We run bagging and carton lines at many sites and repair our own machines. We need a floor-standing, four-axis palletizing robot arm that our fitters can keep running.

1. Volume: 150 a year.
2. It carries 130 kg, gripper included, out to 3.2 m from its turning axis to the tool axis.
3. At 2.0 m out, the tool face works from 300 to 2,000 mm above the floor. The arm covers 300° around itself.
4. It does 300 full-load cycles an hour, with a quarter turn each way, 16 hours a day. Gripper and load have up to 40 kg m² about the tool axis.
5. The load stays level within 0.5° in every move and when power fails. Placing repeats within ±0.5 mm.
6. Our grippers fit ISO 9409-1-125-6-M10: six M10 on a 125 mm circle, a 10 mm dowel and an 80 mm recess. They need 6 bar air and ten signal cores at the wrist.
7. The foot stands on a plinth 750 mm square; connections to the separate control cabinet may overhang at the rear. The robot weighs at most 1,200 kg.
8. The halls are dusty, at 5 to 40 °C. Gears are regreased with the arm in place.
9. On a stop or power failure, every axis holds the full load.
10. If an axis runs past its range at full speed, the structure and drives stay fit for use. Whatever is spoiled can be changed in the hall.
11. Any motor can be changed on site without taking the arm apart, and weighs at most 35 kg.
12. After four weeks without power the robot still knows its position.

---

**What 3.2 m does to the joints**

The shoulder stands 270 mm forward of the waist axis and 630 mm up. A lower arm of 1,300 mm, a forearm of 1,470 mm and a tool axis 280 mm beyond the wrist pivot reach 270 + 2,673 + 280 = 3,223 mm. The 2,673 mm is the longest chord, with the two arms still bent by 30.5°.

With the lower arm level and full load, I estimate about 9,000 N m at the shoulder. At the elbow, the load and a wrist of about 42 kg give 172 × 9.81 × 1.47 = 2,480 N m, plus the forearm's own weight.

**Keeping the load level**

A driven wrist pivot would have to hold 172 × 9.81 × 0.28 = 472 N m all day, far out on the arm, and would tilt the load whenever it erred. Two parallelograms do the job without a motor. A link runs from a fixed post on the carousel to a bell crank at the elbow, and a second one from there to the wrist.

The crank's rear arm, 585 mm long, stands square to the lower arm at mid-travel. The link therefore keeps the same lever, 585 × sin 19.5° = 195 mm, at both ends of the shoulder's range.

The front arm is 410 mm long at 38° above level, so the forearm must never reach 38°, where the linkage is in line. In work it stops at 20°, where the lever is 127 mm and the link carries 472 / 0.127 = 3.7 kN.

A controller limit alone fails during set-up, before the axes are zeroed. So a finger on the forearm meets a buffer on the crank at 35°. The unloaded parking position, at 34.5°, lies just under that.

**Where the elbow motor sits**

The elbow could be driven from the carousel by a push rod. Over 125° of sweep, a 400 mm crank would at best keep a lever of 400 × sin 27.5° = 185 mm at the two ends, and the peak torque of 9,300 N m would put 50 kN into the rod. The rod would also need room beside the levelling links on one side and the balancer on the other.

I put motor and reducer at the elbow instead. Their 71 kg or so cost the shoulder 71 × 9.81 × 1.3 = 905 N m.

**Holding the arm up**

The shoulder drive is rated at 4,700 N m, about half of what the level arm needs. A counterweight on a 0.5 m tail would weigh 6,000 / (9.81 × 0.5) = 1,220 kg, more than the whole robot may.

A nitrogen spring pulls instead, on a pin 242 mm from the shoulder. Piston and rod, 70 and 40 mm, leave 2,592 mm². At 97 bar, with the lower arm level, that gives 25 kN and about 6,000 N m. I estimate that the shoulder then holds 3,950 N m in its worst pose. Between 5 and 40 °C the gas force shifts by 7% at most, or 420 N m, which keeps the shoulder under 4,400 N m.

In a fast stroke at 40 °C the pressure reaches about 113 bar. In the barrel's 10 mm wall at the plug seats that is 11.3 × 120 / 20 = 68 MPa, low for S355. A burst disc opens at 160 bar.

**Drives, and a hollow waist**

A waist motor in line with a solid reducer would force the cables to wrap round the outside through 330°. I use a hollow reducer with the motor beside it. Nine cables and an air hose rise through a fixed tube of 68 mm bore.

A 28-tooth pinion and a 112-tooth gear bring the ratio to 35.61 × 4 = 142. Both gears are case-hardened 16MnCr5 with ground flanks. Their 0.12 mm of backlash becomes 0.12 / 140 / 35.6 × 3,200 = 0.08 mm at full reach.

Waist, shoulder and elbow share one motor of 35 N m, so one spare serves three axes. Through 142:1, 159:1 and 139:1 it gives about 5,000, 5,600 and 4,900 N m before losses. The axes are rated at 3,100, 4,700 and 3,700 N m. The flange has a 7.2 N m motor on 57:1 and is rated at 350 N m. All reducers are cycloidal, and their own pair of main bearings carries the joint.

**Iron inboard, aluminium outboard**

At 150 a year, sand casting suits the large hollow bodies. It needs patterns and cores but no metal dies, and it puts ribs and bosses where they are wanted. The shapes carry 1.2° of draft or a little more, and mostly 3 mm of stock on machined faces.

Base, carousel, lower arm, crank and links are ductile iron, for stiffness in narrow sections. Forearm and wrist housing are A356, because the same castings in iron would weigh about 2.6 times as much where weight costs most torque. The forearm's walls are 11 mm, the lower arm's 13 mm.

Pins and shafts are turned from 42CrMo4, and their running seats are ground. Bearing caps are turned aluminium. The flange drive's case is milled from 6061 plate. Flat covers and gaskets are cut by laser.

Each link eye has two tapered roller bearings, a lip seal and a cap with an O-ring, and is greased for life.

**When an axis runs away**

A rigid waist stop would pass the blow into the base. Mine is a tempered pin with a 44 mm post, which bends at 80 kN. At 278 mm from the axis that is 22 kN m, and it absorbs an estimated 7.7 kJ, the waist's energy at full speed. If the drive still pushes with its peak of 7,800 N m, that becomes 7.7 × 22 / (22 − 7.8) = 11.9 kJ, so the pin and its well must be resized for this and crash-tested. The pin draws out of its socket once a set screw is loosened.

At the forward end of the shoulder's travel, a honeycomb block crushes at 150 kN on a lever of 258 mm, which is 39 kN m. Polyurethane buffers end the elbow's travel and the shoulder's backward travel. The flange has only the controller's limit, so an overrun there can wind up the gripper's leads. We must still ask the buyer for leads that pull free and a gripper that keeps its load without them.

**Cables, air and a memory for position**

The harness runs inside both arms and hangs in loops at the shoulder, elbow and wrist. Clamps and entry frames grip it on both sides of each joint.

In the rear box, two lithium cells keep the encoders' turn counts. Four weeks at under 1 mA take less than 0.7 Ah, and one cell can be changed while the other holds. The board is drawn with holes for their holders; holders and cells aren't in the model yet.

**Building and repairing**

The carousel hangs in a turn-over stand while its reducer and the base are bolted on from below. Then come the waist motor, shoulder drive, lower arm, balancer, forearm with its drive, wrist, linkage, rear box and harness.

The three large motors come off from outside. The wrist motor comes down with its gear case, on four screws. The brake leaves with its motor, so the arm must be slung or supported first. At the shoulder a sling isn't enough: the empty level arm pulls down with 9,000 − 130 × 9.81 × 2.57 = 5,700 N m, and the gas lifts with 6,000. So once the arm is slung, near upright from both sides, the nitrogen must be let out at the charging valve while the brake, good for 11,400 N m, still holds. It is refilled after the change.

The elbow's power plug is 48 mm across and the arm's cable window 46 mm high. That cable gets its plug after it is drawn in, which slows a repair.

**Against the brief**

- Volume, 150 a year: suits the chosen processes; not costed.
- Payload and reach: reach is met, at 3,223 mm. The elbow holds the load by calculation: its 3,700 N m leave 1,220 for the forearm's own weight. The shoulder isn't shown to: 4,400 of 4,700 N m is too close for estimated masses. The parts must be weighed and the sum redone before release, and if it fails, the balancer must pull harder. Castings and bearings are to be load-tested.
- Working heights at 2.0 m: met. The forearm stands 11° above level at the top and 58° below it at the bottom.
- Coverage: met, 330°.
- Cycle rate: to be tested. The waist's inertia at full stretch is about 2,580 kg m² (2 × 7,700 / 2.44²). At rated torque a quarter turn takes 2.3 s, so two leave 7.4 s of the 12. The flange turns 40 kg m² through 90° in about 0.9 s.
- Level load: to be tested; I estimate 0.15° of tipping at worst.
- Repeatability: to be tested.
- Tool face, air and signals: met, with twelve cores and a 10 mm air tube. The flange is 160 mm across, as in the standard; a rim of 150 mm would leave a gripper that centres on it 5 mm loose all round.
- Footprint: met, 640 mm square.
- Mass: about 1,030 kg by estimate, to be weighed.
- Dust and regreasing: every turning joint is sealed; dust life and running at 5 and 40 °C are to be tested. All four reducers are regreased in place, but the shoulder's drain lies under the hub cover, the elbow's under a cap and the flange's behind the gripper.
- Holding: met. The shoulder brake gives 72 × 159 = 11,400 N m, enough even without gas. The elbow's gives 10,000 N m and the flange's 680 N m. The waist's gives 10,200 N m and has no weight to hold.
- Runaway: partly missed. The spoiled stops are changed in the hall, but a full-speed shoulder crash exceeds the momentary ratings of the shoulder reducer and the waist bearings, so both must then be checked. The honeycomb must become softer and longer, to suit both ratings, which costs some forward travel. A forearm stalled on the crank's buffer leaves the linkage little margin, and it needs the same check. Crank, links, their pivots and the post must be made strong enough for a full-speed hit there, at some cost in weight. That stop must also begin just above 20°, with the parking position below it: on its lever of 279 mm, 18 mm of squeeze turn the forearm by 3.7°, from 35° past the 38° where the linkage is in line. The polyurethane buffers are too weak for full speed: with 18 mm good for 100 kN, each takes 100 × 18 / 2 = 900 J at most. Load and wrist alone bring 172 × 1.47² × 2.27² / 2 = 960 J to the elbow's. With the forearm at 20° the wrist is 1.43 m from the shoulder, and with the elbow drive they bring (172 × 1.43² + 71 × 1.3²) × 2.18² / 2 = 1,120 J to the shoulder's. Crushable blocks sized for all that moves, yet soft enough for the reducers, must replace them and be tested at full speed. The stretched elbow can give its block hardly any travel, because the reach has only 23 mm in hand.
- Motor change: met with the arm supported, at the shoulder with the gas let out as well; the large motors weigh 27 kg.
- Four weeks without power: to be tested with the chosen cells.

The model that follows doesn't have the changes for a runaway yet. It can't be released before all of them are made.

design.py (build123d, millimetres) builds the pieces and their assembly, and ends with product, the parts list, where each made piece names the folder of its shop programs. Its other words: bodies: what moves as one, the first standing still; joins: how the copies of a body hold; joints: a tree, each at 0 in the pose drawn; loops: pins that close a linkage; couples: gears, screws, belts and cables; cables: drawn only; order: each copy with the way it comes from, and how far; show: about six seconds of the product at work; stands: false if it is held, hung or bolted down; mounted: what a wall, door or bench holds; yearly: how many are made in a year; spec: the ratings, loads, sizes and flows of such a product; drives: what moves each axis; tools: tool points with their payload; unit: two parts of one bought reducer or screw. Part 1 of 5:

FILE: design.py
"""Arm pieces are drawn in a side frame: x along the link, y across it, z along the joint axes, outward on the link side."""

import contextlib
import functools
import math
from collections import namedtuple

from build123d import *


# ---------------------------------------------------------------- axes and pose
SHOULDER_OFFSET, SHOULDER_HEIGHT = 270, 630
LOWER_ARM, FOREARM = 1300, 1470
WRIST_OFFSET, FLANGE_DROP = 280, 205
LOWER_ARM_ANGLE, FOREARM_ANGLE = 130, 34.5  # above level
REAR_CRANK, REAR_CRANK_ANGLE = 585, 155.5
FRONT_CRANK, FRONT_CRANK_ANGLE = 410, 38
WORK_LIMIT = 20  # in work the forearm rises no higher: 18 degrees short of the front crank's dead centre, the link has a lever of 127 and the rated load tips 0.15 degrees at most
# Above that it goes only unloaded and at set-up speed, to the parked pose as drawn, where the wrist lies on its rest


def polar(radius, angle, at=(0, 0)):
    return (at[0] + radius * math.cos(math.radians(angle)), at[1] + radius * math.sin(math.radians(angle)))


def circle_of(d, count, start=0, at=(0, 0)):
    return [polar(d / 2, start + 360 * k / count, at) for k in range(count)]


def grid_of(width, height, at=(0, 0)):
    return [(at[0] + i * width / 2, at[1] + j * height / 2) for i, j in ((1, 1), (-1, 1), (-1, -1), (1, -1))]


CENTRE = (0, 0)
SHOULDER = (SHOULDER_OFFSET, SHOULDER_HEIGHT)
ELBOW = polar(LOWER_ARM, LOWER_ARM_ANGLE, SHOULDER)
WRIST = polar(FOREARM, FOREARM_ANGLE, ELBOW)
REAR_EYE, FRONT_EYE = polar(REAR_CRANK, REAR_CRANK_ANGLE), polar(FRONT_CRANK, FRONT_CRANK_ANGLE)
POST_EYE = polar(REAR_CRANK, REAR_CRANK_ANGLE, SHOULDER)
SIDE = Plane.XZ

# ---------------------------------------------------------------- foundry and fasteners
DRAFT, STOCK, LEAD_IN = 1.2, 3, 1
PITCH = {3: 0.5, 4: 0.7, 5: 0.8, 6: 1, 8: 1.25, 10: 1.5, 12: 1.75, 16: 2, 20: 2.5, 24: 3}
CLEARANCE = {3: 3.4, 4: 4.5, 5: 5.5, 6: 6.6, 8: 9, 10: 11, 12: 13.5, 16: 17.5, 20: 22}
CAP_HEAD = {3: (5.5, 2.5), 4: (7, 3), 5: (8.5, 4), 6: (10, 5), 8: (13, 6), 10: (16, 8), 12: (18, 10), 16: (24, 14)}  # ISO 4762: head, key
SUNK_HEAD = 2.24  # ISO 10642: head over thread
# Socket cap screws are of class 12.9; the friction under each reducer's bolts bears its emergency-stop torque, five times the rated one
DRILL_POINT, JIG_POINT = 140, 118
TOOLING_HOLE = 9  # holds a casting down on the machine
EYEBOLT = 16  # thread for a DIN 580 eyebolt of 700 kg, by which an iron link is slung
MASTER_PIN = 12  # each axis is zeroed with a pin through a pair of reamed holes
Seat = namedtuple("Seat", "at angle z parting")  # a flat on the drafted flank of a casting, which faces toward angle
BUFFER, BUFFER_PLATE, BUFFER_SCREWS = (80, 50, 24), 6, [(24, 0), (-24, 0)]  # ends the travel of the elbow, and the shoulder's backward, about 2 degrees past their ranges
EARTH_SCREW, EARTH_LUG, EARTH_WASHER = (6, 10), (11, 1, 20), 0.7  # each earth point is a bare machined face with a thread of its own; the lug's ring, thickness and reach

# ---------------------------------------------------------------- bought drives, from their mounting faces
Servo = namedtuple("Servo", "square corners plate spigot circle screw shaft shaft_length key stator body cap length bearing seal plug")
ARM_SERVO = Servo(176, 233, 18, 114.3, 200, 12, 35, 50, (10, 8, 36), 160, 238, 124, 266, (40, 80, 18), (40, 55, 7), (40, 48, 50))
WRIST_SERVO = Servo(130, 165, 12, 110, 145, 8, 22, 45, (8, 7, 32), 100, 145, 84, 182, (25, 52, 15), (25, 40, 7), (28, 36, 42))
Reducer = namedtuple("Reducer", "flange spigot carrier race case_z flange_z carrier_z planet cranks sun hollow circle bolts bolt hub_circle hub_bolts hub_bolt")
WAIST_GEAR = Reducer(440, 380, 304, 350, (8, 105), (40, 75), 110, 16, 116, 65, 104, 410, 16, 12, 256, 12, 16)
SHOULDER_GEAR = Reducer(325, 284, 226, 262, (10, 115), (15, 50), 120, 13, 68, 19, 40, 305, 24, 12, 184, 18, 16)
ELBOW_GEAR = Reducer(295, 255, 204, 236, (10, 112), (42, 80), 116, 12, 61, 17, 36, 276, 24, 10, 168, 15, 16)
WRIST_GEAR = Reducer(159, 133, 106, 123, (6, 56), (27, 40), 58, 8, 32, 10, 22, 146, 12, 6, 65, 12, 8)
PILOT = 5  # depth of the seats that centre carriers and motors
SLIP, TIGHT = 0.03, 0.06  # what a spigot lacks to its H7 seat; what a pressed ring has over its seat
JOURNAL_PLAY, SOCKET_ROOM = 0.01, (6, 13)  # a ground journal under a ring that a locknut sets; room round a locknut for its socket
DOWEL, CARRIER_DOWEL, DOWEL_GRIP = (8, 24), (10, 50), 12  # a carrier's dowel is driven in through its link, once the pilot has centred the two
# Beside a pilot or a round dowel stands a diamond pin, which only clocks: its head yields 0.11 to 0.14 along the line to the other fit
DIAMOND_PLAY, DIAMOND_LAND, DIAMOND_HEAD = 0.06, 2, DOWEL_GRIP + 1  # what the head lacks to its H7 hole, the width of its two lands, its length
DIAMOND_PRESS = 0.02  # a p6 shank in an H7 hole
PIN_COLLAR, COLLAR_SEAT = (11, 3), (12, 3.2)  # the gear case's diamond pin has a collar, which the housing shuts in
WAIST_DRAIN, WAIST_DRAIN_ANGLE = 138, 120  # grease goes in on a reducer's motor side and leaves through its carrier: off centre in the hollow one, else in the middle


def case_bolts(gear, at=CENTRE):
    return circle_of(gear.circle, gear.bolts, 180 / gear.bolts, at)


def hub_bolts(gear, at=CENTRE):
    """Three groups, with a gap at each crank."""
    return [spot for k, spot in enumerate(circle_of(gear.hub_circle, gear.hub_bolts + 3, 0, at)) if k % (gear.hub_bolts // 3 + 1)]


def hub_dowel(gear, at=CENTRE):
    return [polar(gear.hub_circle / 2, 0, at)]


def dowel_size(gear):
    return DOWEL if gear is WRIST_GEAR else CARRIER_DOWEL


def motor_bolts(servo, at=CENTRE):
    return circle_of(servo.circle, 4, 45, at)


# ---------------------------------------------------------------- base
BASE_HALF, BASE_WAIST, FOOT_EDGE, BASE_PLATE, BASE_RELIEF = 320, 295, 135, 40, 12
DRUM = [(516, BASE_RELIEF), (512, 95), (500, 135), (466, 180), (460, 182), (458, 238)]
DRUM_WALL, DRUM_ROOF, RING_BORE = 17, 170, 434
WAIST_SEAT = 205
BLOCK_HALF, BLOCK_FACE, BLOCK_TOP = 108, BASE_WAIST, 138
BLOCK_FLANK = [(156, BASE_RELIEF), (156, 24), (BLOCK_HALF + 2, 46, 55), (BLOCK_HALF, BLOCK_TOP, 7)]  # flares into the foot
DUCT_END, DUCT_HALF, DUCT_TOP, DUCT_MOUTH = -361, 116, 175, (164, 96)
DUCT_MIDDLE = 92
DUCT_ROOF = DUCT_MIDDLE + DUCT_MOUTH[1] / 2
FLOOR_BOLTS = [(i * a, j * b) for i in (1, -1) for j in (1, -1) for a, b in ((285, 205), (205, 285))]  # for M20
FLOOR_DOWELS = [(275, 275), (-275, -275)]
BASE_EYEBOLTS, BASE_EYEBOLT = grid_of(456, 456), 20  # four DIN 580 eyebolts of 1200 kg lift the whole robot; their shanks are 30 long, the threads 38
BASE_TOOLING = [(277, 80), (277, -80), (-292, 150), (-292, -150)]
STOP_PIN_AT, SENSOR_AT, SENSOR_PITCH, SENSOR_LEAD_AT = (-278, 0), (-328, -75), 44, (-340, -25)
SENSOR_SCREWS = [(SENSOR_AT[0], SENSOR_AT[1] + i * SENSOR_PITCH / 2) for i in (1, -1)]
# The stop pin stands in a well, so that the lug strikes it 135 above its fillet. In a runaway its post bends at 10.8 kN m, under 80 kN, and takes the waist's 7.7 kJ in 40 degrees
# That is 22 kN m about the waist, 20 kN m on the shoulder's bearings and 210 MPa in the socket; the root stays straight, and the pin is drawn out and renewed
STOP_FLOOR, STOP_ROOT, STOP_COLLAR, STOP_PLAY, STOP_SCREW_Z = 92, (60, 88), (66, 6), 0.2, 68
STOP_POST, STOP_SLEEVE = (44, 170), (62, 95, 168)  # heights over the well's floor
STOP_WELL, STOP_PIER = ((70, 70), (74, 176)), ((96, 96), (100, 156))  # the well at its floor and its mouth; the pier round it, at that floor and at the duct's roof
STOP_SCREW_PLANE = Plane((*STOP_PIN_AT, STOP_SCREW_Z), (0, -1, 0), (-1, 0, 0))  # the set screw is reached through the connector box
WAIST_MASTER_AT = (-278, -100)  # waist at 0
WAIST_PLANE = Plane.XY.rotated((0, 0, 90 - WAIST_DRAIN_ANGLE))
DRAIN_FACE, DRAIN_Z, DRAIN_BORE, DRAIN_RING = 234, 190, 8, (10, 2.5)
DRAIN_PLANE = Plane((0, DRAIN_FACE, DRAIN_Z), (1, 0, 0), (0, 1, 0))
BOX_SCREWS = grid_of(200, 100, (0, DUCT_MIDDLE))
BASE_EARTH_AT, EARTH_PILLAR = (100, DUCT_MIDDLE), (10, 16, 8)  # the pillar reaches through the box's wall: across flats, length, stud
BOX_FACE = Plane((DUCT_END, 0, 0), (0, -1, 0), (-1, 0, 0))

# ---------------------------------------------------------------- connector box
BOX_HALF, BOX_BOTTOM, BOX_TOP, BOX_DEPTH, BOX_WALL, BOX_RIM = 250, 12, 243, 126, 8, 22
BOX_MIDDLE = (BOX_BOTTOM + BOX_TOP) / 2
LID_SCREWS = [(x, y) for x in (-200, -67, 67, 200) for y in (BOX_BOTTOM + 11, BOX_TOP - 11)] + [(i * (BOX_HALF - 11), BOX_MIDDLE) for i in (1, -1)]

GASKET, GASKET_SQUEEZED, LID = 2, 1.6, 5
Connector = namedtuple("Connector", "at opening screws")
POWER_SOCKET, SIGNAL_SOCKET = Connector((-45, 152), 112, 130), Connector((30, 158), 86, 103)  # heavy-duty sizes 24B and 16B
SOCKET_WIDTH, SOCKET_SCREWS, SOCKET_FLANGE = 36, 32, 6
AIR_INLET_AT, EARTH_AT = (80, 205), (100, 48)
BOX_OPENING, BOX_ENTRY, BOX_ENTRY_SCREWS = (130, 76), (176, 100), grid_of(152, 70)  # split cable entry frame
HATCH_AT, HATCH, HATCH_COVER, HATCH_SCREWS = (-155, BOX_MIDDLE), (90, 114), (124, 148, 2), grid_of(108, 132)
BOARD, BOARD_SCREWS, STANDOFF = (80, 104, 1.6), grid_of(70, 94), 10
BOARD_PLUGS, CELL_HOLDERS, HOLDER_PEGS = [(24, 30 - 20 * k) for k in range(4)], (-24, -4), [(6, 23.25), (-6, -23.25)]

# ---------------------------------------------------------------- waist and carousel
SKIRT_BOTTOM = 243
STEPS = [(486, 298), (450, 345), (386, 377), (374, 391)]
GEAR_ROOM, GEAR_ROOF = 344, 366
MODULE, PINION_TEETH, WHEEL_TEETH, TOOTH_Z = 2.5, 28, 112, (335, 359)
WAIST_MOTOR_ANGLE, WAIST_MOTOR_Z = 98, 410
WAIST_MOTOR_AT = polar(MODULE * (PINION_TEETH + WHEEL_TEETH) / 2, WAIST_MOTOR_ANGLE)
BACKLASH = 0.06  # off the teeth of each gear, whose flanks are ground: 0.12 in the mesh, 0.08 at full reach
WHEEL_SCREWS, WHEEL_WINDOWS = circle_of(115, 8), circle_of(196, 6)
SLEEVE_BEARING = (100, 125, 13)  # 6820
TUBE, TUBE_BORE, TUBE_FLANGE, TUBE_TOP, TUBE_SCREWS = 80, 68, (144, 8.5), 408, circle_of(124, 4, 45)
TUBE_FLANGE_TOP, TUBE_COLLAR, TUBE_RING = -0.5, 14, (97, 4)  # the collar's O-ring shuts the reducer's grease in
TUBE_SEAL, TUBE_SEAL_Z = (80, 100, 10), 382
CHEEK_R, CHEEK_NEAR, CHEEK_FAR, CHEEK_BOSS, CHEEK_FLOOR = 188, -20, -135, -166, -116
CHEEK = [(82, 280), (82, 818, 187), (458, 818, 187), (458, 512, 60), (272, 282), (255, 266), (150, 266)]
CHEEK_POCKET = [(134, 330), (122, 500, 20), (170, 468, 150), (270, 452, 300), (370, 468, 150), (418, 496, 8), (370, 436, 150), (250, 330, 20)]  # the ribs beside it carry the waist's torque, and widen toward their roots
POST_NEAR, POST_FAR = 116, 78
POST = [(-241, 285), (-241, 470, 500), (-272, 610, 600), (-322, 735, 150), (-316, 870), (-200, 870), (-196, 664, 48), (66, 664), (66, 584), (-176, 566, 55), (-176, 285)]
BRACE_END = [(22, 584, 8), (22, 712, 8), (70, 712, 20), (70, 584, 8)]
CHEEK_WEB, GUARD_FAR = [(330, 700), (330, 820), (438, 820, 6), (438, 700)], 48
WAIST_CLIP, CAROUSEL_CLIP, FOREARM_CLIP = ((58, 470), GUARD_FAR), ((46, 696), -30), ((215, 168), -163)
# The shoulder's forward stop: a dog on the lower arm meets a honeycomb block square on, on a lever of 258. The block stands 39 kN m, against 14 of drive and weight
# In an overrun it crushes at that, and with the brake takes the loaded arm's 4.3 kJ in 19 of its 36 mm, by shoulder 140; it is then renewed and the reducers are checked
CRASH_BLOCK, CRASH_SEAT, CRASH_ANGLE = (80, 64, 56), Seat((309, 342), 35, 32, CHEEK_NEAR - 6), 135.5  # between the cheek and the front lug, whose blunt nose it forms
CRASH_BACKING = [(200, 290), (200, 316), (234, 316, 12), polar(36, CRASH_SEAT.angle + 90, CRASH_SEAT.at), polar(36, CRASH_SEAT.angle - 90, CRASH_SEAT.at), (298, 290)]
FRONT_LUG, FRONT_LUG_Z = [(150, 294), (150, 400), (322, 400, 30), (375, 342, 14), (345, 312, 14), (290, 294)], (78, 102)
STOP_LUG = ((259, 266), 66, 56, 30)  # middle, length, height, half width
CAROUSEL_EARTH_AT = polar(131, 150, SHOULDER)
BALANCER_EYE = polar(242, 79.5, SHOULDER)
BALANCER_Z, LUG_FACE, LUG_R = -105, -58, 51
SHOULDER_MASTER = (181, -25)  # radius and angle in the cheek; lower arm upright
CHEEK_EYEBOLT, LUG_EYEBOLTS = Seat(polar(CHEEK_R + 3, 105, SHOULDER), 105, -95, CHEEK_NEAR - STOCK), [(85, 266), (85, -266)]
CAROUSEL_TOOLING = [(x + i * 21, y) for x, y in LUG_EYEBOLTS for i in (1, -1)]
CHEEK_WEB_FAR = -42
WAIST_GREASE, SHOULDER_GREASE = (WAIST_MOTOR_AT[0], 384), (SHOULDER_OFFSET, SHOULDER_HEIGHT + 131)
GREASE_THREAD = (10, 1)

# ---------------------------------------------------------------- lower arm
HUB_R, HUB_FAR, HUB_NEAR, HUB_WEB, HUB_RECESS = 194, -15, 119, (30, 72), 330
HEAD_R, HEAD_FAR, HEAD_NEAR, HEAD_WEB, HEAD_RECESS = 168, 70, 192, (105, 140), 232
ARM_PARTING, ARM_WALL, ARM_EDGE = 72, 13, 22
ARM_ROWS = [  # x, front, rear, far, near
    (0, -190, 66, -11, 164), (110, -211, 70, -11, 165), (240, -211, 76, -10, 168), (420, -191, 86, -4, 175), (640, -182, 88, 10, 185),
    (865, -176, 78, 23, 194), (1000, -173, 54, 27, 199), (1120, -167, 28, 30, 200), (1200, -158, -4, 32, 198), (1262, -142, -40, 34, 189)]
ARM_STEP = ((-42, 66), 282)
HEAD_NECK = [(985, 0, 16), (985, 48, 16), (1110, 80, 400), (1250, 160, 16), (1300, 0, 16), (1240, -130, 16), (1100, -130, 16)]
NECK_ROOM = [(1010, -30, 10), (1010, 40, 10), (1110, 66, 10), (1230, 128, 10), (1230, -30, 10)]
ARM_WINDOWS = [(400, 102), (890, 96)]  # x, face of the pad
ARM_CORE_HOLE = ((620, -45), -3)
BALANCER_PIVOT, BALANCER_BOSS = (960, -28), -10
BACK_BUFFER = Seat((558, 95), 90, 99, ARM_PARTING)  # meets the post's eye
FOLD_BUFFER, STRETCH_BUFFER = Seat((862, -116), -70.5, -6, 30), Seat((1105, 76), 56.5, -16, ARM_PARTING)  # meet the forearm's underside and its heel
STRETCH_BLOCK = [polar(28, STRETCH_BUFFER.angle - 90, STRETCH_BUFFER.at), polar(28, STRETCH_BUFFER.angle + 90, STRETCH_BUFFER.at), (1040, 30, 10), (1075, 12, 10), (1108, 30, 10)]
DOG_FACE = polar(CRASH_BLOCK[2], CRASH_SEAT.angle, (CRASH_SEAT.at[0] - SHOULDER_OFFSET, CRASH_SEAT.at[1] - SHOULDER_HEIGHT))  # seen from the shoulder as it meets the block
DOG = [polar(72, CRASH_SEAT.angle + 90, DOG_FACE), (*polar(38, CRASH_SEAT.angle - 90, DOG_FACE), 4), (128, -278, 14), (176, -214)]
DOG_RIB, DOG_RIB_HALF = [(50, -215), (215, -215), (150, -110), (50, -150)], 16  # backs the dog against the hub
ARM_EARTH = ((320, 45), -12)
ELBOW_MASTER = (182, 119, 175)  # radius, angle on the lower arm, angle on the forearm
ARM_EYEBOLTS = [Seat((0, HUB_R + 3), 90, 48, ARM_PARTING), Seat((LOWER_ARM, HEAD_R + 4), 90, 120, ARM_PARTING)]
HUB_DRAIN, DRAIN_TUBE, STUB_BORE = 20, (10, 177), 20
ARM_TOOLING = [*circle_of(70, 3), (LOWER_ARM, 0)]
HUB_COVER_SCREWS, HEAD_COVER_SCREWS = circle_of(358, 8, 22.5), circle_of(250, 6)
HEAD_COVER = (270, 4)
CORE_HOLE, CORE_COVER, CORE_COVER_SCREWS = 64, (108, 3), circle_of(88, 4, 45)
WINDOW, ENTRY, ENTRY_SCREWS = (76, 46), (124, 70, 14), grid_of(104, 44)  # split cable entry frame

# ---------------------------------------------------------------- forearm
ROOT_R, ROOT_NEAR, ROOT_FAR, ROOT_FLOOR, ROOT_BOLT_FACE, ROOT_BOSS, ROOT_RECESS = 172, 25, -166, -66, -84, -108, 306
FOREARM_PARTING, FOREARM_WALL, FOREARM_EDGE = -15, 11, 12
FOREARM_ROWS = [  # x, bottom, top, far, near
    (-10, -150, 160, -162, 22), (50, -148, 205, -162, 22), (110, -134, 224, -162, 22), (170, -92, 222, -161, 21), (225, -52, 217, -159, 19),
    (300, -35, 211, -153, 17), (420, -39, 195, -136, 15), (600, -48, 172, -106, 17), (800, -56, 149, -79, 58), (1000, -60, 124, -64, 61),
    (1250, -62, 92, -60, 61), (1400, -61, 70, -60, 61), (1470, -54, 54, -60, 61)]
NOSE_R, NOSE_HALF = 60, 70
TONGUE, TONGUE_HALF = [(40, -30), (85, -59.2, 6), (126, -59.2, 3), (126, -88, 6), (62, -80, 20), (10, -55)], 30  # seen from the level wrist, whose rest it meets when parked
FOREARM_WINDOWS = [((370, 80), -156), ((1270, 16), -68)]
FOREARM_CORE_HOLE = ((800, 47), -91)
FOREARM_TOOLING, EQUIPMENT_BOSS = [(448, 142), (448, 44)], (26, 24)
FOREARM_EYEBOLT = Seat((256, 225), 90, FOREARM_PARTING, FOREARM_PARTING)
HEEL = (230, 40, -58)  # reach, width, far face
ELBOW_GREASE = (0, 100)

# ---------------------------------------------------------------- bell crank, links and their pivots
EYE_R, EYE_HALF, LINK_Z, EYE_GAP = 60, 34.5, 162.5, 4
EYE_BEARING, EYE_SEAL, EYE_NUT = (40, 68, 19), (50, 62, 7), (40, 58, 9)  # 32008, lip seal, KM8
ELBOW_BEARING, ELBOW_SEAL, ELBOW_NUT = (50, 80, 20), (60, 75, 8), (50, 70, 11)  # 32010, lip seal, KM10
NUT_PITCH = 1.5
CAP, CAP_THICK, CAP_SPIGOT, CAP_SCREWS = 116, 6, 17.5, circle_of(99, 4, 45)  # spigot and screws
EYE_SHOULDER, CONE_STANDOUT = 14.5, 4.5  # from the eye's back to its first cup; a cone's face beyond its cup's
CAGE_ROOM, SEAL_LIP = (3, 5), 1.5  # a cup's abutment is bored to 3 under the cup (Db 65 and 77), 5 deep, to clear the cage; the lip that a seal is pressed against
CUP_LAND, CONE_LAND = 7, (46, 5)  # what bears on a cup's thick face is bored to 7 under it (Da 61 and 73); a ring on a cone's small face (da 46) keeps the locknut off the cage
CAP_RING, CAP_GROOVE, CAP_COLLAR = 3, (3.5, 7.5), 11.5  # an O-ring in each cap's collar shuts in the pivot's grease, which is packed for life
PIN_SEAT, PIN_HEAD, PIN_SCREWS = 36, (84, 10), circle_of(66, 6)
HOST_NEAR = LINK_Z - EYE_HALF - EYE_GAP
CRANK_INNER, CRANK_OUTER, CRANK_WEB = LINK_Z + EYE_HALF + EYE_GAP, 249, (209, 245)
CRANK_HUB = (172, 290)  # reaches into the lower arm's head, to just over the stub's screws, so that its bearings stand far apart
CRANK = [(-524, 288), (-345, 206, 500), (-165, 176, 700), (55, 170, 420), (300, 298), (340, 196), (255, 170, 200), (138, 88, 260), (66, -78, 74), (-58, -78, 74),
         (-108, 12, 300), (-300, 122, 700), (-524, 188)]
CRANK_LUGS = [((-285, 212), 58, 44), ((128, 212), 46, 48)]
CRANK_POCKET = [(10, 152, 14), (70, 154, 200), (215, 212, 8), (215, 182, 14), (112, 100, 200), (82, 52, 8), (10, 92, 14)]
# A finger on the forearm's horn meets a buffer on the crank's jaw when the forearm stands at 35 degrees, whatever the shoulder does; all is seen from the crank, parked
# Under the elbow's peak torque, 33 kN on a lever of 279, the forearm comes to 36.2 degrees: the front crank's dead centre stays out of reach
JAW_BUFFER, JAW_STEP, FINGER_GAP, HORN_FAR = Seat((-260, 135), 45, 100, sum(CRANK_WEB) / 2), 118, 2.5, -28
JAW_FACE = [(-280, 110), polar(34, JAW_BUFFER.angle - 90, JAW_BUFFER.at), polar(29, JAW_BUFFER.angle + 90, JAW_BUFFER.at)]
JAW, JAW_ROOT = [*JAW_FACE, (-310, 160, 6), (-310, 124, 6)], [*JAW_FACE, (-355, 188, 10), (-355, 145, 10)]  # the lower arm passes under both, its cable entry beside the root
JAW_RIB = [(-460, 182), (-340, 148), *JAW_FACE[:2], (-110, 142), (-110, 166), (-260, 168, 200), (-460, 222)]  # carries the jaw into the web
JAW_RIB_SIDE = [(-455, CRANK_WEB[0] + 1), (-345, 146, 30), (-225, 146, 30), (-115, CRANK_WEB[0] + 1)]  # the finger passes beside it; it runs out at both ends
FINGER_FACE = polar(BUFFER[2] + FINGER_GAP - (JAW_BUFFER.parting - FOREARM_PARTING) * math.tan(math.radians(DRAFT)), JAW_BUFFER.angle, JAW_BUFFER.at)
FINGER = [(*polar(90, JAW_BUFFER.angle - 90, FINGER_FACE), 10), (*polar(17, JAW_BUFFER.angle + 90, FINGER_FACE), 5), (-130, 145, 12)]
HORN = [(-240, 100, 10), (-269, 164, 10), (-180, 155, 40), (-80, 140, 10), (-160, 30, 10)]
STUB_FLANGE, STUB_PILOT, STUB_SCREWS = (128, 18), (70, 8), circle_of(102, 6, 30)
REAR_LINK = (62, 40, 136, 12)  # depth, width, bow, offset at the eyes
FRONT_LINK = (42, 35, 42, -8)

# ---------------------------------------------------------------- wrist
WRIST_HALF, WRIST_FRONT, WRIST_BOTTOM, WRIST_FLOOR, WRIST_PARTING = 121, 386, -38, -14, 104
EAR_R, EAR_INNER, EAR_SEAL = 61, 77, 80
WRIST_CAST = WRIST_BOTTOM - STOCK - 4  # the draft takes the extra stock
WRIST_SIDE = [(0, WRIST_CAST), (WRIST_FRONT, WRIST_CAST, 6), (WRIST_FRONT, 262), (290, 290), (150, 150, 500), (-25, 48)]
WRIST_SLOPE = [(100, 184), (44, 162), (-46, 90), (-68, 40), (-130, 24)]  # top of the front wall: z, height
WRIST_LUG = [(30, -30), (30, -52), (112, -82, 10), (118, -101, 8), (158, -101, 8), (158, -30)]
WRIST_TOOLING = {"lying": [(138, -84), (138, -58)], "upright": [(130, 50), (130, -50)]}
LEVEL = Plane((WRIST_OFFSET, 0, 0), (1, 0, 0), (0, 1, 0))  # the flange's axis is its z
CASE, CASE_BOTTOM, CASE_SCREWS, CASE_DOWELS = (184, 176), -125, grid_of(152, 144), [(82, 44), (-82, -44)]
MOTOR_OPENING, NEAR_WALL, FRONT_WALL, FLOOR_FILLET = 172, 100, WRIST_FRONT - 19, 8  # inner faces
# Each ear runs out at its full width into a gusset, and a cross rib ties the two gussets just clear of the nose
EAR_BRACE, GUSSET = [(0, WRIST_CAST), (240, WRIST_CAST), (240, 34, 8), (150, 34, 200), (14, 60), (0, 60)], (96, 140)  # seen from the side; where the gusset begins to taper and where it ends
CROSS_RIB = [(70, WRIST_CAST - 1), (70, -14, 20), (86, 9, 4), (96, 9, 4), (96, WRIST_FLOOR, 3)]
TOOL_SOCKET_AT, TOOL_AIR_AT, TOOL_WALL = (212, 6), (152, 6), (-121, -97)  # far enough apart to be screwed in one after the other
WRIST_CLIP, FLANGE_MASTER_AT = ((92, 4), -WRIST_HALF), (83, -42)  # a gauge joins this hole to the tool's dowel hole
WRIST_STOP_AT, WRIST_STOP_HEAD, WRIST_STOP_PAD = (112 - WRIST_OFFSET, -FOREARM_PARTING), -46, (28, 13)  # the rest: a screw with a polyurethane head, locked from inside and idle in work
SHIM = (61, 67.8, 0.5)  # picked to preload the wrist's bearings
WRIST_SEAL, SLEEVE_PILOT = (50, 68, 7), 4
TOOL_FLANGE, TOOL_CIRCLE, TOOL_RECESS = 160, 125, (80, 17)  # ISO 9409-1-125-6-M10
WRIST_CARRIER = CASE_BOTTOM - WRIST_GEAR.flange_z[1]

# ---------------------------------------------------------------- balancer: a nitrogen spring that pulls, along z from its upper pivot
# The gas fills the liner's rod side and the room between liner and barrel, 3.4 litres, with 0.15 litres of oil that keep the seals wet
# Charged to 78 bar at its shortest, it pulls 20 kN; with the lower arm level 97 bar (106 in a fast stroke), 25 kN and 6000 N m; the shoulder then holds 3950 N m at most
BARREL, BARREL_Z, COLLAR, GLAND_STEP = 140, (74, 596), (150, 20), (96, 6)
BARREL_BORE, PLUG_THREAD, PLUG_FLANGE, PLUG_NOSE, PLUG_RING = 118, (125, 2, 22), 12, (120, 41), (113, 4)
LINER, LINER_BORE, LINER_SPIGOT, LINER_RING, LINER_PORTS = 80, 70, 16, (63, 4), (12, 515)
LINER_RELIEF = (74, 505, 8)  # the bore is wider than the piston seal from its mouth to past the ports, and closes on it over a taper of 14 degrees
ROD, ROD_REACH, ROD_THREAD, ROD_EYE_SHANK = 40, 540, (24, 2, 28), (56, 86)
ROD_TRACK = ROD - 0.08  # as ground; with its 0.025 of hard chrome it is 40 f7, and slides in the bush once that is pressed in
BALANCER_BEARING, BALANCER_EYE_SIZE = (40, 80, 28), (100, 34)  # sealed spherical roller bearing, C = 96 kN, and the eye round it
PISTON_LENGTH, PISTON_SEAL, PISTON_GUIDE = 44, (58, 10, 18), (67, 24, 39)  # groove diameter, from, to
ROD_SEAL, ROD_BUSH, ROD_WIPER = (40, 50, 8), (40, 46, 30), (40, 50, 7)
GAUGE_AT, VALVE_AT, BURST_DISC_AT, BREATHER_AT = (48, 0), polar(48, 46), polar(48, -46), (-24.5, 0)
BalancerPin = namedtuple("BalancerPin", "pilot depth flange thick screw neck")
UPPER_PIN, LOWER_PIN = BalancerPin(50, 30, 118, 20, 12, 66), BalancerPin(40, 33, 96, 14, 10, 50)  # at 27 kN no section of either has over 80 MPa
BALANCER_SCREWS, JOURNAL_SHOULDER, JOURNAL_ROOT = 8, 50, 1


def balancer_screws(pin, at=CENTRE):
    return circle_of(pin.flange - 2 * pin.screw, BALANCER_SCREWS, 180 / BALANCER_SCREWS, at)


# ================================================================ modelling aids
Feature = namedtuple("Feature", "kind name on spots size top bottom more")
TREE = []  # the machined features, in the order in which they are modelled
BATCHES = []  # the cuts that wait for the end of `machining`


def outline(corners):
    """A sketch through corners (x, y) or (x, y, radius); radii that have no room shrink to fit."""
    points, count = [Vector(corner[:2]) for corner in corners], len(corners)
    ways = [(points[(k + 1) % count] - p).normalized() for k, p in enumerate(points)]
    halves = [math.radians(ways[k - 1].get_angle(ways[k])) / 2 for k in range(count)]
    wants = [sum(corner[2:]) * math.tan(half) for corner, half in zip(corners, halves)]
    room = [min(1, ((points[(k + 1) % count] - p).length - 1) / (wants[k] + wants[(k + 1) % count] or 1)) for k, p in enumerate(points)]
    legs = [want * min(room[k - 1], room[k]) for k, want in enumerate(wants)]
    with BuildSketch() as shape:
        with BuildLine():
            for k, p in enumerate(points):
                if legs[k]:
                    TangentArc(p - ways[k - 1] * legs[k], p + ways[k] * legs[k], tangent=ways[k - 1])
                Line(p + ways[k] * legs[k], points[(k + 1) % count] - ways[k] * legs[(k + 1) % count])
        make_face()
    return shape.sketch


def disc(d, at=CENTRE):
    with BuildSketch() as shape:
        with Locations(at):
            Circle(d / 2)
    return shape.sketch


def pad(width, height, at=CENTRE, radius=8):
    return outline([(*corner, radius) for corner in grid_of(width, height, at)])


def slab(shape, low, high, parting, edge=0, on=Plane.XY):
    """A cast body, widest at the parting and drafted toward both ends, whose edges may be rounded."""
    halves = []
    for end, way in ((high, 1), (low, -1)):
        if end != parting:
            with BuildPart() as half:
                extrude(shape.face().moved(Pos(0, 0, parting)), abs(end - parting), dir=(0, 0, way))
                draft(half.faces().filter_by(Plane.XY, reverse=True), Plane((0, 0, parting), z_dir=(0, 0, way)), DRAFT)
                if edge:
                    fillet(half.faces().sort_by(Axis.Z)[-1 if way > 0 else 0].edges(), min(edge, abs(end - parting) - 0.5))
            halves.append(half.part)
    return sum(halves[1:], halves[0]).moved(on.location)


def prism(shape, low, high, on=Plane.XY):
    with BuildPart() as block:
        extrude(shape.face().moved(Pos(0, 0, low)), high - low)
    return block.part.moved(on.location)


def spun(profile, at=CENTRE, on=Plane.XY):
    """A round body through corners (diameter, z) or (diameter, z, chamfer); a negative chamfer is a radius."""
    with BuildPart() as body:
        with BuildSketch(Plane.XZ) as section:
            with BuildLine():
                Polyline(*[(d / 2, z) for d, z, *_ in profile], close=True)
            make_face()
            for d, z, *size in profile:
                if size:
                    (chamfer if size[0] > 0 else fillet)(section.vertices().sort_by_distance((d / 2, z, 0))[0], abs(size[0]))
        revolve(axis=Axis.Z)
    return body.part.moved(on.location * Pos(*at))


def tube(outer, inner, low, high, at=CENTRE, on=Plane.XY):
    return spun([(inner, low), (outer, low), (outer, high), (inner, high)], at, on)


def funnel(sizes, low, high, at, radius):
    """A body that widens from one rounded rectangle to another."""
    with BuildPart() as body:
        loft([pad(*size, at, radius).face().moved(Pos(0, 0, z)) for size, z in zip(sizes, (low, high))], ruled=True)
    return body.part


def stations(rows, first, last, step=55):
    """Rows at even steps on curves through the given ones, which never overshoot them."""
    rates = [[(v - u) / (b[0] - a[0]) for u, v in zip(a, b)] for a, b in zip(rows, rows[1:])]
    slopes = [rates[0], *([2 * p * q / (p + q) if p * q > 0 else 0 for p, q in zip(a, b)] for a, b in zip(rates, rates[1:])), rates[-1]]
    count = round((last - first) / step)
    for x in (first + (last - first) * i / count for i in range(count + 1)):
        k = max(i for i, row in enumerate(rows[:-1]) if row[0] <= x)
        h = rows[k + 1][0] - rows[k][0]
        t = (x - rows[k][0]) / h
        yield [(1 + 2 * t) * (1 - t) ** 2 * a + t * (1 - t) ** 2 * h * p + t * t * (3 - 2 * t) * b + t * t * (t - 1) * h * q
               for a, b, p, q in zip(rows[k], rows[k + 1], slopes[k], slopes[k + 1])]


def bar_section(y0, y1, z0, z1, parting, edge):
    below, above = (math.tan(math.radians(1.5)) * abs(z - parting) for z in (z0, z1))
    return outline([(y0, parting), (y0 + below, z0, edge), (y1 - below, z0, edge), (y1, parting), (y1 - above, z1, edge), (y0 + above, z1, edge)]).face()


def beam(rows, parting, edge, wall=0, span=None):
    """A lofted box beam along x with drafted flanks and round edges; with a wall, the room inside it."""
    with BuildPart() as body:
        loft([bar_section(y0 + wall, y1 - wall, z0 + wall, z1 - wall, parting, max(edge - wall, 6)).moved(Plane.YZ.offset(x).location)
              for x, y0, y1, z0, z1 in stations(rows, *(span or (rows[0][0], rows[-1][0])))])
    return body.part


def cut(*tools):
    add(list(tools), mode=Mode.SUBTRACT)


@contextlib.contextmanager
def machining():
    """Takes the features inside it out of a large casting in one cut, which is far quicker than one by one."""
    BATCHES.append([])
    yield
    cut(*BATCHES.pop())


def machine(*tools):
    if BATCHES:
        BATCHES[-1] += tools
    else:
        cut(*tools)


def sink(profile, spots, on):
    tool = spun(profile)
    machine(*[tool.moved(on.location * Pos(*spot)) for spot in spots])


def turned(profile):
    add(body := spun(profile))
    TREE.append(Feature("turned", "profile", Plane.XY, [CENTRE], body, 0, 0, {}))


def faced(name, spots, d, top, bottom, on=Plane.XY, inside=0):
    """A round flat, cut from top down to bottom; inside is the diameter that it leaves alone."""
    sink([(inside, bottom), (d, bottom), (d, top), (inside, top)], spots, on)
    TREE.append(Feature("faced", name, on, spots, d, top, bottom, {"inside": inside}))


def milled(name, at, width, height, top, bottom, on=Plane.XY):
    machine(prism(pad(width, height, at, 10), min(top, bottom), max(top, bottom), on))
    TREE.append(Feature("milled", name, on, [at], (width, height), top, bottom, {}))


def bored(name, at, d, top, bottom, on=Plane.XY, cored=0, through=False):
    """An H7 seat with a lead-in; cored is the hole that is there before."""
    way = math.copysign(1, top - bottom)
    sink([(0, bottom), (d, bottom), (d, top - way * LEAD_IN), (d + 2 * LEAD_IN, top), (0, top)], [at], on)
    TREE.append(Feature("bored", name, on, [at], d, top, bottom, {"cored": cored, "through": through}))


def drilled(name, spots, d, top, bottom, on=Plane.XY, sunk=0, jig=False):
    """Holes that break out at bottom; sunk is the diameter of their countersink."""
    way = math.copysign(1, top - bottom)
    mouth = [(d, top - way * (sunk - d) / 2), (sunk, top)] if sunk else [(d, top)]
    sink([(0, bottom), (d, bottom), *mouth, (0, top)], spots, on)
    TREE.append(Feature("drilled", name, on, spots, d, top, bottom, {"sunk": sunk, "jig": jig}))


def counterbored(name, spots, d, top, bottom, on=Plane.XY):
    sink([(0, bottom), (d, bottom), (d, top), (0, top)], spots, on)
    TREE.append(Feature("counterbored", name, on, spots, d, top, bottom, {}))


def blind_end(d, bottom, way):
    return [(0, bottom - way * d / 2 / math.tan(math.radians(DRILL_POINT / 2))), (d, bottom)]


def tapped(name, spots, d, top, bottom, on=Plane.XY, pitch=None, through=False, jig=False):
    """Threads down to bottom; unless they run through, the drill goes three pitches deeper."""
    way, pitch = math.copysign(1, top - bottom), pitch or PITCH[d]
    core = round(d - pitch, 1)
    floor = [(0, bottom)] if through else [*blind_end(core, bottom - way * 3 * pitch, way), (core, bottom)]
    sink([*floor, (d, bottom), (d, top), (0, top)], spots, on)
    TREE.append(Feature("tapped", name, on, spots, d, top, bottom, {"pitch": pitch, "through": through, "jig": jig}))


def passage(name, spots, d, top, bottom, on=Plane.XY):
    """A blind hole from the drill jig."""
    way = math.copysign(1, top - bottom)
    sink([(0, bottom - way * (1 + d / 2 / math.tan(math.radians(JIG_POINT / 2)))), (d, bottom - way), (d, top), (0, top)], spots, on)
    TREE.append(Feature("drilled", name, on, spots, d, top, bottom, {"sunk": 0, "jig": True}))


def reamed(name, spots, d, top, bottom, on=Plane.XY, through=False):
    way = math.copysign(1, top - bottom)
    floor = [(0, bottom)] if through else [*blind_end(d - 0.3, bottom - way * 2, way), (d - 0.3, bottom)]
    sink([*floor, (d, bottom), (d, top), (0, top)], spots, on)
    TREE.append(Feature("reamed", name, on, spots, d, top, bottom, {"through": through}))


def shifted(spots, at):
    return [(x + at[0], y + at[1]) for x, y in spots]


def pin_seat(at, face, way, on=Plane.XY, back=0):
    """The seat of a link pin, whose eye lies on the side `way` of face; its head is sunk below back."""
    head = face - way * PIN_SEAT
    faced("eye face", [at], 2 * EYE_R + 10, face + way * STOCK, face, on)
    faced("recess for the pin's head", [at], PIN_HEAD[0] + 2, back, head, on)
    bored("link pin seat", at, EYE_SEAL[0], head, face, on, through=True)
    tapped("link pin screws", shifted(PIN_SCREWS, at), 6, head, head + way * 14, on)


def dowel_hole(spots, face, way, on=Plane.XY):
    reamed("dowel", spots, DOWEL[0], face, face - way * (DOWEL_GRIP + 1), on)


def carrier_holes(name, gear, top, bottom, at=CENTRE, on=Plane.XY):
    drilled(f"{name} bolts", hub_bolts(gear, at), CLEARANCE[gear.hub_bolt], top, bottom, on)
    reamed(f"{name} dowel", hub_dowel(gear, at), dowel_size(gear)[0], top, bottom, on, through=True)


def seat_block(seat, width, depth, low, high):
    return slab(pad(depth, width, (-depth / 2, 0), 3), low, high, seat.parting).moved(Pos(*seat.at) * Rot(0, 0, seat.angle))


def seat_plane(seat, frame=Plane.XY, turn=0):
    """The drafted face of a seat; its z points out, its x along the parting."""
    rise = seat.z - seat.parting
    tilt = math.copysign(DRAFT, rise) if rise else 0
    origin = (*polar(-abs(rise) * math.tan(math.radians(DRAFT)), seat.angle, seat.at), seat.z)
    face = Plane(origin, (*polar(1, seat.angle + 90), 0), (*polar(1, seat.angle), math.tan(math.radians(tilt))))
    return Plane(frame.location * face.location * Rot(0, 0, turn))


def eyebolt_thread(on, d=EYEBOLT):
    tapped("eyebolt", [CENTRE], d, 0, -1.75 * d, on, jig=True)


def earth_thread(at, face, way, on=Plane.XY, jig=False):
    tapped("earth point", [at], EARTH_SCREW[0], face, face - way * EARTH_SCREW[1], on, jig=jig)


def motor_seat(servo, at, face, way, on=Plane.XY, cored=0):
    bored("motor spigot seat", at, servo.spigot, face, face - way * (PILOT + 1), on, cored)
    tapped("motor screws", motor_bolts(servo, at), servo.screw, face, face - way * 2.25 * servo.screw, on)


# ================================================================ castings
def pier_foot():
    return slab(disc(STOP_PIER[0][0], STOP_PIN_AT), STOP_FLOOR - STOP_ROOT[1], BASE_RELIEF, BASE_RELIEF)


@functools.cache
def base_outside():
    side = [(BASE_HALF, -BASE_HALF, 30), (BASE_HALF, -FOOT_EDGE, 8), (BASE_WAIST, 12 - FOOT_EDGE, 8), (BASE_WAIST, FOOT_EDGE - 12, 8), (BASE_HALF, FOOT_EDGE, 8)]
    foot = [(170, 170, 10), (BASE_HALF - 2, 170, 10), (BASE_HALF - 2, 280, 10), (280, BASE_HALF - 2, 10), (170, BASE_HALF - 2, 10)]
    quarters = ((1, 0), (0, 1), (-1, 0), (0, -1))
    with BuildPart() as blocks:
        add(prism(outline([*BLOCK_FLANK, *[(-x, *rest) for x, *rest in BLOCK_FLANK[::-1]]]), -BASE_HALF, BASE_HALF, SIDE))
        add(slab(pad(2 * BASE_HALF, 2 * BLOCK_FACE), BASE_RELIEF, BLOCK_TOP + 1, BASE_RELIEF), mode=Mode.INTERSECT)
        fillet([edge for face in (blocks.faces().sort_by(Axis.Y)[k] for k in (0, -1)) for edge in face.edges().sort_by(Axis.Z)[3:]], 5)
    with BuildPart() as base:
        add(slab(outline([(x * c - y * s, x * s + y * c, r) for c, s in quarters for x, y, r in side]), BASE_RELIEF, BASE_PLATE, BASE_RELIEF, 4))
        for c, s in quarters:
            add(slab(outline([(x * c - y * s, x * s + y * c, r) for x, y, r in foot]), -STOCK, BASE_RELIEF, BASE_RELIEF))
        floor = WAIST_SEAT + PILOT + STOCK
        add(spun([(0, BASE_RELIEF), *DRUM, (RING_BORE + 2, DRUM[-1][1]), (RING_BORE, floor + 4), (RING_BORE - 8, floor), (0, floor)]))
        add(blocks.part)
        add(slab(pad(160, 2 * DUCT_HALF + 6, (DUCT_END - STOCK - 4 + 80, 0)), BASE_RELIEF, DUCT_TOP + STOCK, BASE_RELIEF))
        add(slab(pad(50, 34, (BASE_WAIST - 12, 0), 5), BASE_RELIEF, BASE_PLATE + 6, BASE_RELIEF, 3))  # pad on the plate
        add(slab(pad(34, 30, (DRUM[2][0] / 2 - 13, 0), 8), BASE_RELIEF, 166, BASE_RELIEF, 6))  # front pad
        add(slab(pad(40, 30, (0, DRAIN_FACE - 8), 6), BASE_RELIEF, DRAIN_Z + 14, BASE_RELIEF, 3))
        add(pier_foot())
        cut(funnel(STOP_WELL, STOP_FLOOR, DUCT_TOP + STOCK, STOP_PIN_AT, 30))
    return base.part


@functools.cache
def base_room():
    with BuildPart() as room:
        inner = [(d - 2 * DRUM_WALL, z) for d, z in DRUM[1:3]]
        add(spun([(0, -STOCK), (DRUM[0][0] - 2 * DRUM_WALL, -STOCK), *inner, (425, DRUM_ROOF - STOCK), (TUBE_BORE + 4, DRUM_ROOF - STOCK), (TUBE_BORE + 4, 220), (0, 220)]))
        add(slab(pad(2 * BLOCK_HALF - 36, 2 * BLOCK_FACE - 44, radius=16), -STOCK, BLOCK_TOP - 20, -STOCK, 10))
        add(prism(pad(*DUCT_MOUTH, (0, DUCT_MIDDLE), 20), -180, 12, BOX_FACE))
        cut(pier_foot(), prism(pad(*STOP_PIER[0], STOP_PIN_AT, 44), BASE_RELIEF, STOP_FLOOR), funnel(STOP_PIER, STOP_FLOOR, DUCT_ROOF + 1, STOP_PIN_AT, 44))
    return room.part

def make_base():
    with BuildPart() as base, machining():
        add(base_outside())
        cut(base_room())
        drilled("tooling holes", BASE_TOOLING, TOOLING_HOLE, BASE_PLATE, BASE_RELIEF, jig=True)
        for at in grid_of(490, 490):
            milled("foot", at, 164, 164, -STOCK, 0)
        faced("seat of the carrier bolts", [CENTRE], WAIST_GEAR.hub_circle + 40, DRUM_ROOF - STOCK, DRUM_ROOF, inside=WAIST_GEAR.hub_circle - 40)
        milled("lower half of the box face", (DUCT_END - 10, 0), 20, 2 * DUCT_HALF + 40, BASE_RELIEF, DUCT_MIDDLE + 2)
        milled("upper half of the box face", (DUCT_END - 10, 0), 20, 2 * DUCT_HALF + 40, DUCT_TOP + STOCK, DUCT_MIDDLE - 2)
        milled("top of the duct", (-307, 0), 130, 2 * DUCT_HALF + 20, DUCT_TOP + STOCK, DUCT_TOP)
        faced("floor under the reducer", [CENTRE], 392, WAIST_SEAT + PILOT + STOCK, WAIST_SEAT + PILOT, inside=60)
        bored("carrier seat", CENTRE, WAIST_GEAR.carrier, WAIST_SEAT + PILOT, WAIST_SEAT, cored=60)
        bored("cable tube seat", CENTRE, TUBE_FLANGE[0], WAIST_SEAT, WAIST_SEAT - TUBE_FLANGE[1], cored=60)
        carrier_holes("carrier", WAIST_GEAR, WAIST_SEAT, DRUM_ROOF, on=WAIST_PLANE)
        counterbored("seat of the drain's O-ring", [(0, WAIST_DRAIN)], DRAIN_RING[0] + 2 * DRAIN_RING[1], WAIST_SEAT, WAIST_SEAT - 0.8 * DRAIN_RING[1])
        drilled("grease drain", [(0, WAIST_DRAIN)], DRAIN_BORE, WAIST_SEAT, DRAIN_Z)
        milled("face of the drain plug", (0, DRAIN_FACE + 10), 70, 20, DRAIN_Z + 16, DRAIN_Z - 11)
        passage("grease drain", [CENTRE], GREASE_THREAD[0] - GREASE_THREAD[1], 0, WAIST_DRAIN - 4 - DRAIN_FACE, DRAIN_PLANE)
        tapped("drain plug", [CENTRE], GREASE_THREAD[0], 0, -12, DRAIN_PLANE, GREASE_THREAD[1], jig=True)
        tapped("cable tube screws", TUBE_SCREWS, 6, WAIST_SEAT - TUBE_FLANGE[1], WAIST_SEAT - TUBE_FLANGE[1] - 14)
        counterbored("floor bolt seats", FLOOR_BOLTS, 42, BASE_PLATE, BASE_PLATE - 2)
        drilled("floor bolts", FLOOR_BOLTS, CLEARANCE[20], BASE_PLATE - 2, 0, jig=True)
        reamed("floor dowels", FLOOR_DOWELS, 16, BASE_PLATE, 0, through=True)
        counterbored("eyebolt seats", BASE_EYEBOLTS, 42, BASE_PLATE, BASE_PLATE - 2)
        tapped("eyebolts", BASE_EYEBOLTS, BASE_EYEBOLT, BASE_PLATE - 2, 0, through=True, jig=True)
        bored("stop pin socket", STOP_PIN_AT, STOP_ROOT[0], STOP_FLOOR - STOP_ROOT[1], STOP_FLOOR, cored=STOP_ROOT[0] - 2 * STOCK, through=True)
        tapped("stop pin's set screw", [CENTRE], 8, STOP_PIER[0][0] / 2, STOP_ROOT[0] / 2 - 1, STOP_SCREW_PLANE, through=True, jig=True)
        reamed("mastering hole", [WAIST_MASTER_AT], MASTER_PIN, DUCT_TOP, DUCT_TOP - 20)
        tapped("home sensor", SENSOR_SCREWS, 5, DUCT_TOP, DUCT_TOP - 12)
        tapped("gland of the sensor lead", [SENSOR_LEAD_AT], 12, DUCT_TOP, DUCT_ROOF, pitch=1.5, through=True)
        tapped("connector box", BOX_SCREWS, 8, 0, -20, BOX_FACE, jig=True)
        earth_thread(BASE_EARTH_AT, 0, 1, BOX_FACE, jig=True)
    return base.part


def box_outline(inset=0):
    half, top, bottom = BOX_HALF - inset, BOX_TOP - inset, BOX_BOTTOM + inset
    return outline([(-half, bottom, 14), (half, bottom, 14), (half, top - 10, 20), (half - 34, top, 20), (34 - half, top, 20), (-half, top - 10, 20)])


@functools.cache
def connector_box_outside():
    with BuildPart() as box:
        add(slab(box_outline(), 4, BOX_DEPTH + STOCK, BOX_DEPTH, 8))
        add(slab(pad(2 * DUCT_HALF, 152, (0, DUCT_MIDDLE + 2)), -STOCK, 6, 6))
        for i in (1, -1):
            add(slab(pad(20, 66, (i * (BOX_HALF - 2), BOX_BOTTOM + 36), 4), BOX_DEPTH - 32, BOX_DEPTH + STOCK, BOX_DEPTH, 2))  # bumper ribs
    return box.part


@functools.cache
def connector_box_room():
    with BuildPart() as room:
        add(slab(box_outline(BOX_WALL + 1), 4 + BOX_WALL, BOX_DEPTH - 18, BOX_DEPTH - 18, 5))
        add(prism(box_outline(BOX_RIM), BOX_DEPTH - 20, BOX_DEPTH + STOCK))
        add(prism(pad(*BOX_OPENING, (0, DUCT_MIDDLE), 10), -STOCK, 20))
    return room.part


def make_connector_box():
    with BuildPart() as box:
        add(connector_box_outside())
        cut(connector_box_room())
        milled("face on the base", (0, DUCT_MIDDLE + 2), 2 * DUCT_HALF + 12, 164, -STOCK, 0)
        drilled("base screws", BOX_SCREWS, CLEARANCE[8], 0, 4 + BOX_WALL)
        drilled("way of the earth pillar", [BASE_EARTH_AT], 16, 0, 4 + BOX_WALL)
        tapped("cable entry screws", shifted(BOX_ENTRY_SCREWS, (0, DUCT_MIDDLE)), 6, 0, 4 + BOX_WALL, through=True)
        milled("rim", (0, BOX_MIDDLE), 2 * BOX_HALF + 28, BOX_TOP - BOX_BOTTOM + 12, BOX_DEPTH + STOCK, BOX_DEPTH)
        tapped("connector plate screws", LID_SCREWS, 6, BOX_DEPTH, BOX_DEPTH - 12)
    return box.part


@functools.cache
def turntable():
    with BuildPart() as table:
        for d, top in STEPS:  # each ledge falls away from the parting by the draft
            roof = slab(pad(600, 400, (0, top - 200)), -260, 260, 0, on=SIDE)
            add(spun([(0, SKIRT_BOTTOM - STOCK), (d, SKIRT_BOTTOM - STOCK), (d, top), (0, top)]) & roof)
        add(tube(130, 0, GEAR_ROOF, TUBE_TOP - 8) & slab(pad(200, 100, (0, TUBE_TOP - 58.5)), -80, 80, 0, on=SIDE))
    return table.part


@functools.cache
def carousel_outside():
    post_middle, (mx, my) = (POST_NEAR + POST_FAR) / 2, WAIST_MOTOR_AT
    near, half = CHEEK_NEAR + STOCK, ARM_SERVO.square / 2
    with BuildPart() as cheek:
        add(slab(outline(CHEEK), CHEEK_FAR, near - 6, near - 6, 8))
        cut(slab(outline(CHEEK_POCKET), CHEEK_FAR - 1, CHEEK_WEB_FAR, CHEEK_FAR - 1, 4))
        add(slab(disc(2 * CHEEK_R - 22, SHOULDER), near - 8, near, near - 8))
        add(slab(disc(344, SHOULDER), CHEEK_FAR - STOCK, CHEEK_FAR + 2, CHEEK_FAR + 2))
        add(slab(disc(236, SHOULDER), CHEEK_BOSS - STOCK, CHEEK_FAR, CHEEK_FAR))
        bx, by = BALANCER_EYE
        add(slab(outline([(bx - 100, 780), (bx - LUG_R, by + LUG_R, LUG_R - 1), (bx + LUG_R, by + LUG_R, LUG_R - 1), (bx + 64, 780)]), LUG_FACE - STOCK, near - 7, near - 7, 3))
        add(slab(outline(CHEEK_WEB), near - 21, near - 8, near - 8, 3))
        add(seat_block(CHEEK_EYEBOLT, 44, 14, CHEEK_EYEBOLT.z - 24, CHEEK_EYEBOLT.parting))
        add(slab(pad(80, 90, (61, 629)), -62, near - 7, near - 7, 4))  # ear that takes the brace
    with BuildPart() as post:
        add(slab(outline(POST), POST_FAR, POST_NEAR, post_middle, 5))
        add(slab(disc(2 * EYE_R + 4, POST_EYE), POST_FAR - 2, HOST_NEAR + STOCK, post_middle))
        add(slab(outline(BRACE_END), CAROUSEL_CLIP[1] - STOCK, POST_NEAR + 2, post_middle, 3))
        add(slab(pad(135, 30, (-268, 291), 6), 46, 112, post_middle, 4))  # flag for the home sensor
        add(slab(outline(FRONT_LUG), *FRONT_LUG_Z, post_middle, 4))
        add(slab(outline(CRASH_BACKING), CRASH_SEAT.parting, FRONT_LUG_Z[0] + 5, CRASH_SEAT.parting))
        add(slab(pad(105, 126, (51, 439)), GUARD_FAR, GUARD_FAR + 16, GUARD_FAR + 8, 4))  # guards the harness
        at, length, height, side = STOP_LUG
        add(slab(pad(length, height, at, 4), -side, side, 0, 3))  # meets the stop pin
        for way in (1, -1):
            add(slab(pad(62, 28, (85, 278), 4), *sorted((way * 190, way * (290 + STOCK))), way * 190))  # transport lugs
        add(slab(pad(2 * half + 20, 136, (mx - 10, WAIST_MOTOR_Z + STOCK + 2 - 68), 6), -my - half, -my + half, -my + half))  # motor pedestal
        add(slab(pad(60, 28, (45, 278), 4), 2 - my - half, -190, -190))  # joins the far transport lug to the pedestal's underside
    with BuildPart() as carousel:
        add(turntable())
        add([cheek.part.moved(SIDE.location), post.part.moved(SIDE.location)])
    return carousel.part


@functools.cache
def carousel_room():
    gear, under = WAIST_GEAR, SKIRT_BOTTOM - STOCK
    seat, end = WAIST_SEAT + gear.flange_z[1] - STOCK, WAIST_SEAT + gear.case_z[1] + 3
    with BuildPart() as room:
        add(spun([(0, under), (gear.flange - 2, under), (gear.flange - 2, seat), (gear.spigot - 6, seat), (gear.spigot - 6, end), (GEAR_ROOM, end + 3), (GEAR_ROOM, GEAR_ROOF - 10),
                  (GEAR_ROOM - 20, GEAR_ROOF), (TUBE + 10, GEAR_ROOF), (TUBE + 10, TUBE_TOP), (0, TUBE_TOP)]))
        add(tube(106, 0, 322, WAIST_MOTOR_Z + 6, WAIST_MOTOR_AT))
        pocket = SHOULDER_GEAR.spigot - 6
        add(spun([(0, CHEEK_NEAR + STOCK), (pocket, CHEEK_NEAR + STOCK), (pocket, CHEEK_FLOOR + 6), (pocket - 12, CHEEK_FLOOR), (104, CHEEK_FLOOR), (104, CHEEK_BOSS - STOCK), (0, CHEEK_BOSS - STOCK)], SHOULDER, SIDE))
    return room.part


def buffer_threads(on):
    tapped("buffer screws", BUFFER_SCREWS, 8, 0, -16, on, jig=True)


def clip_seat(at, face, on=Plane.XY):
    milled("harness clip seat", (at[0] - 6, at[1] + 2), 64, 36, face - STOCK, face, on)
    tapped("harness clip screw", [at], 8, face, face + 16, on)
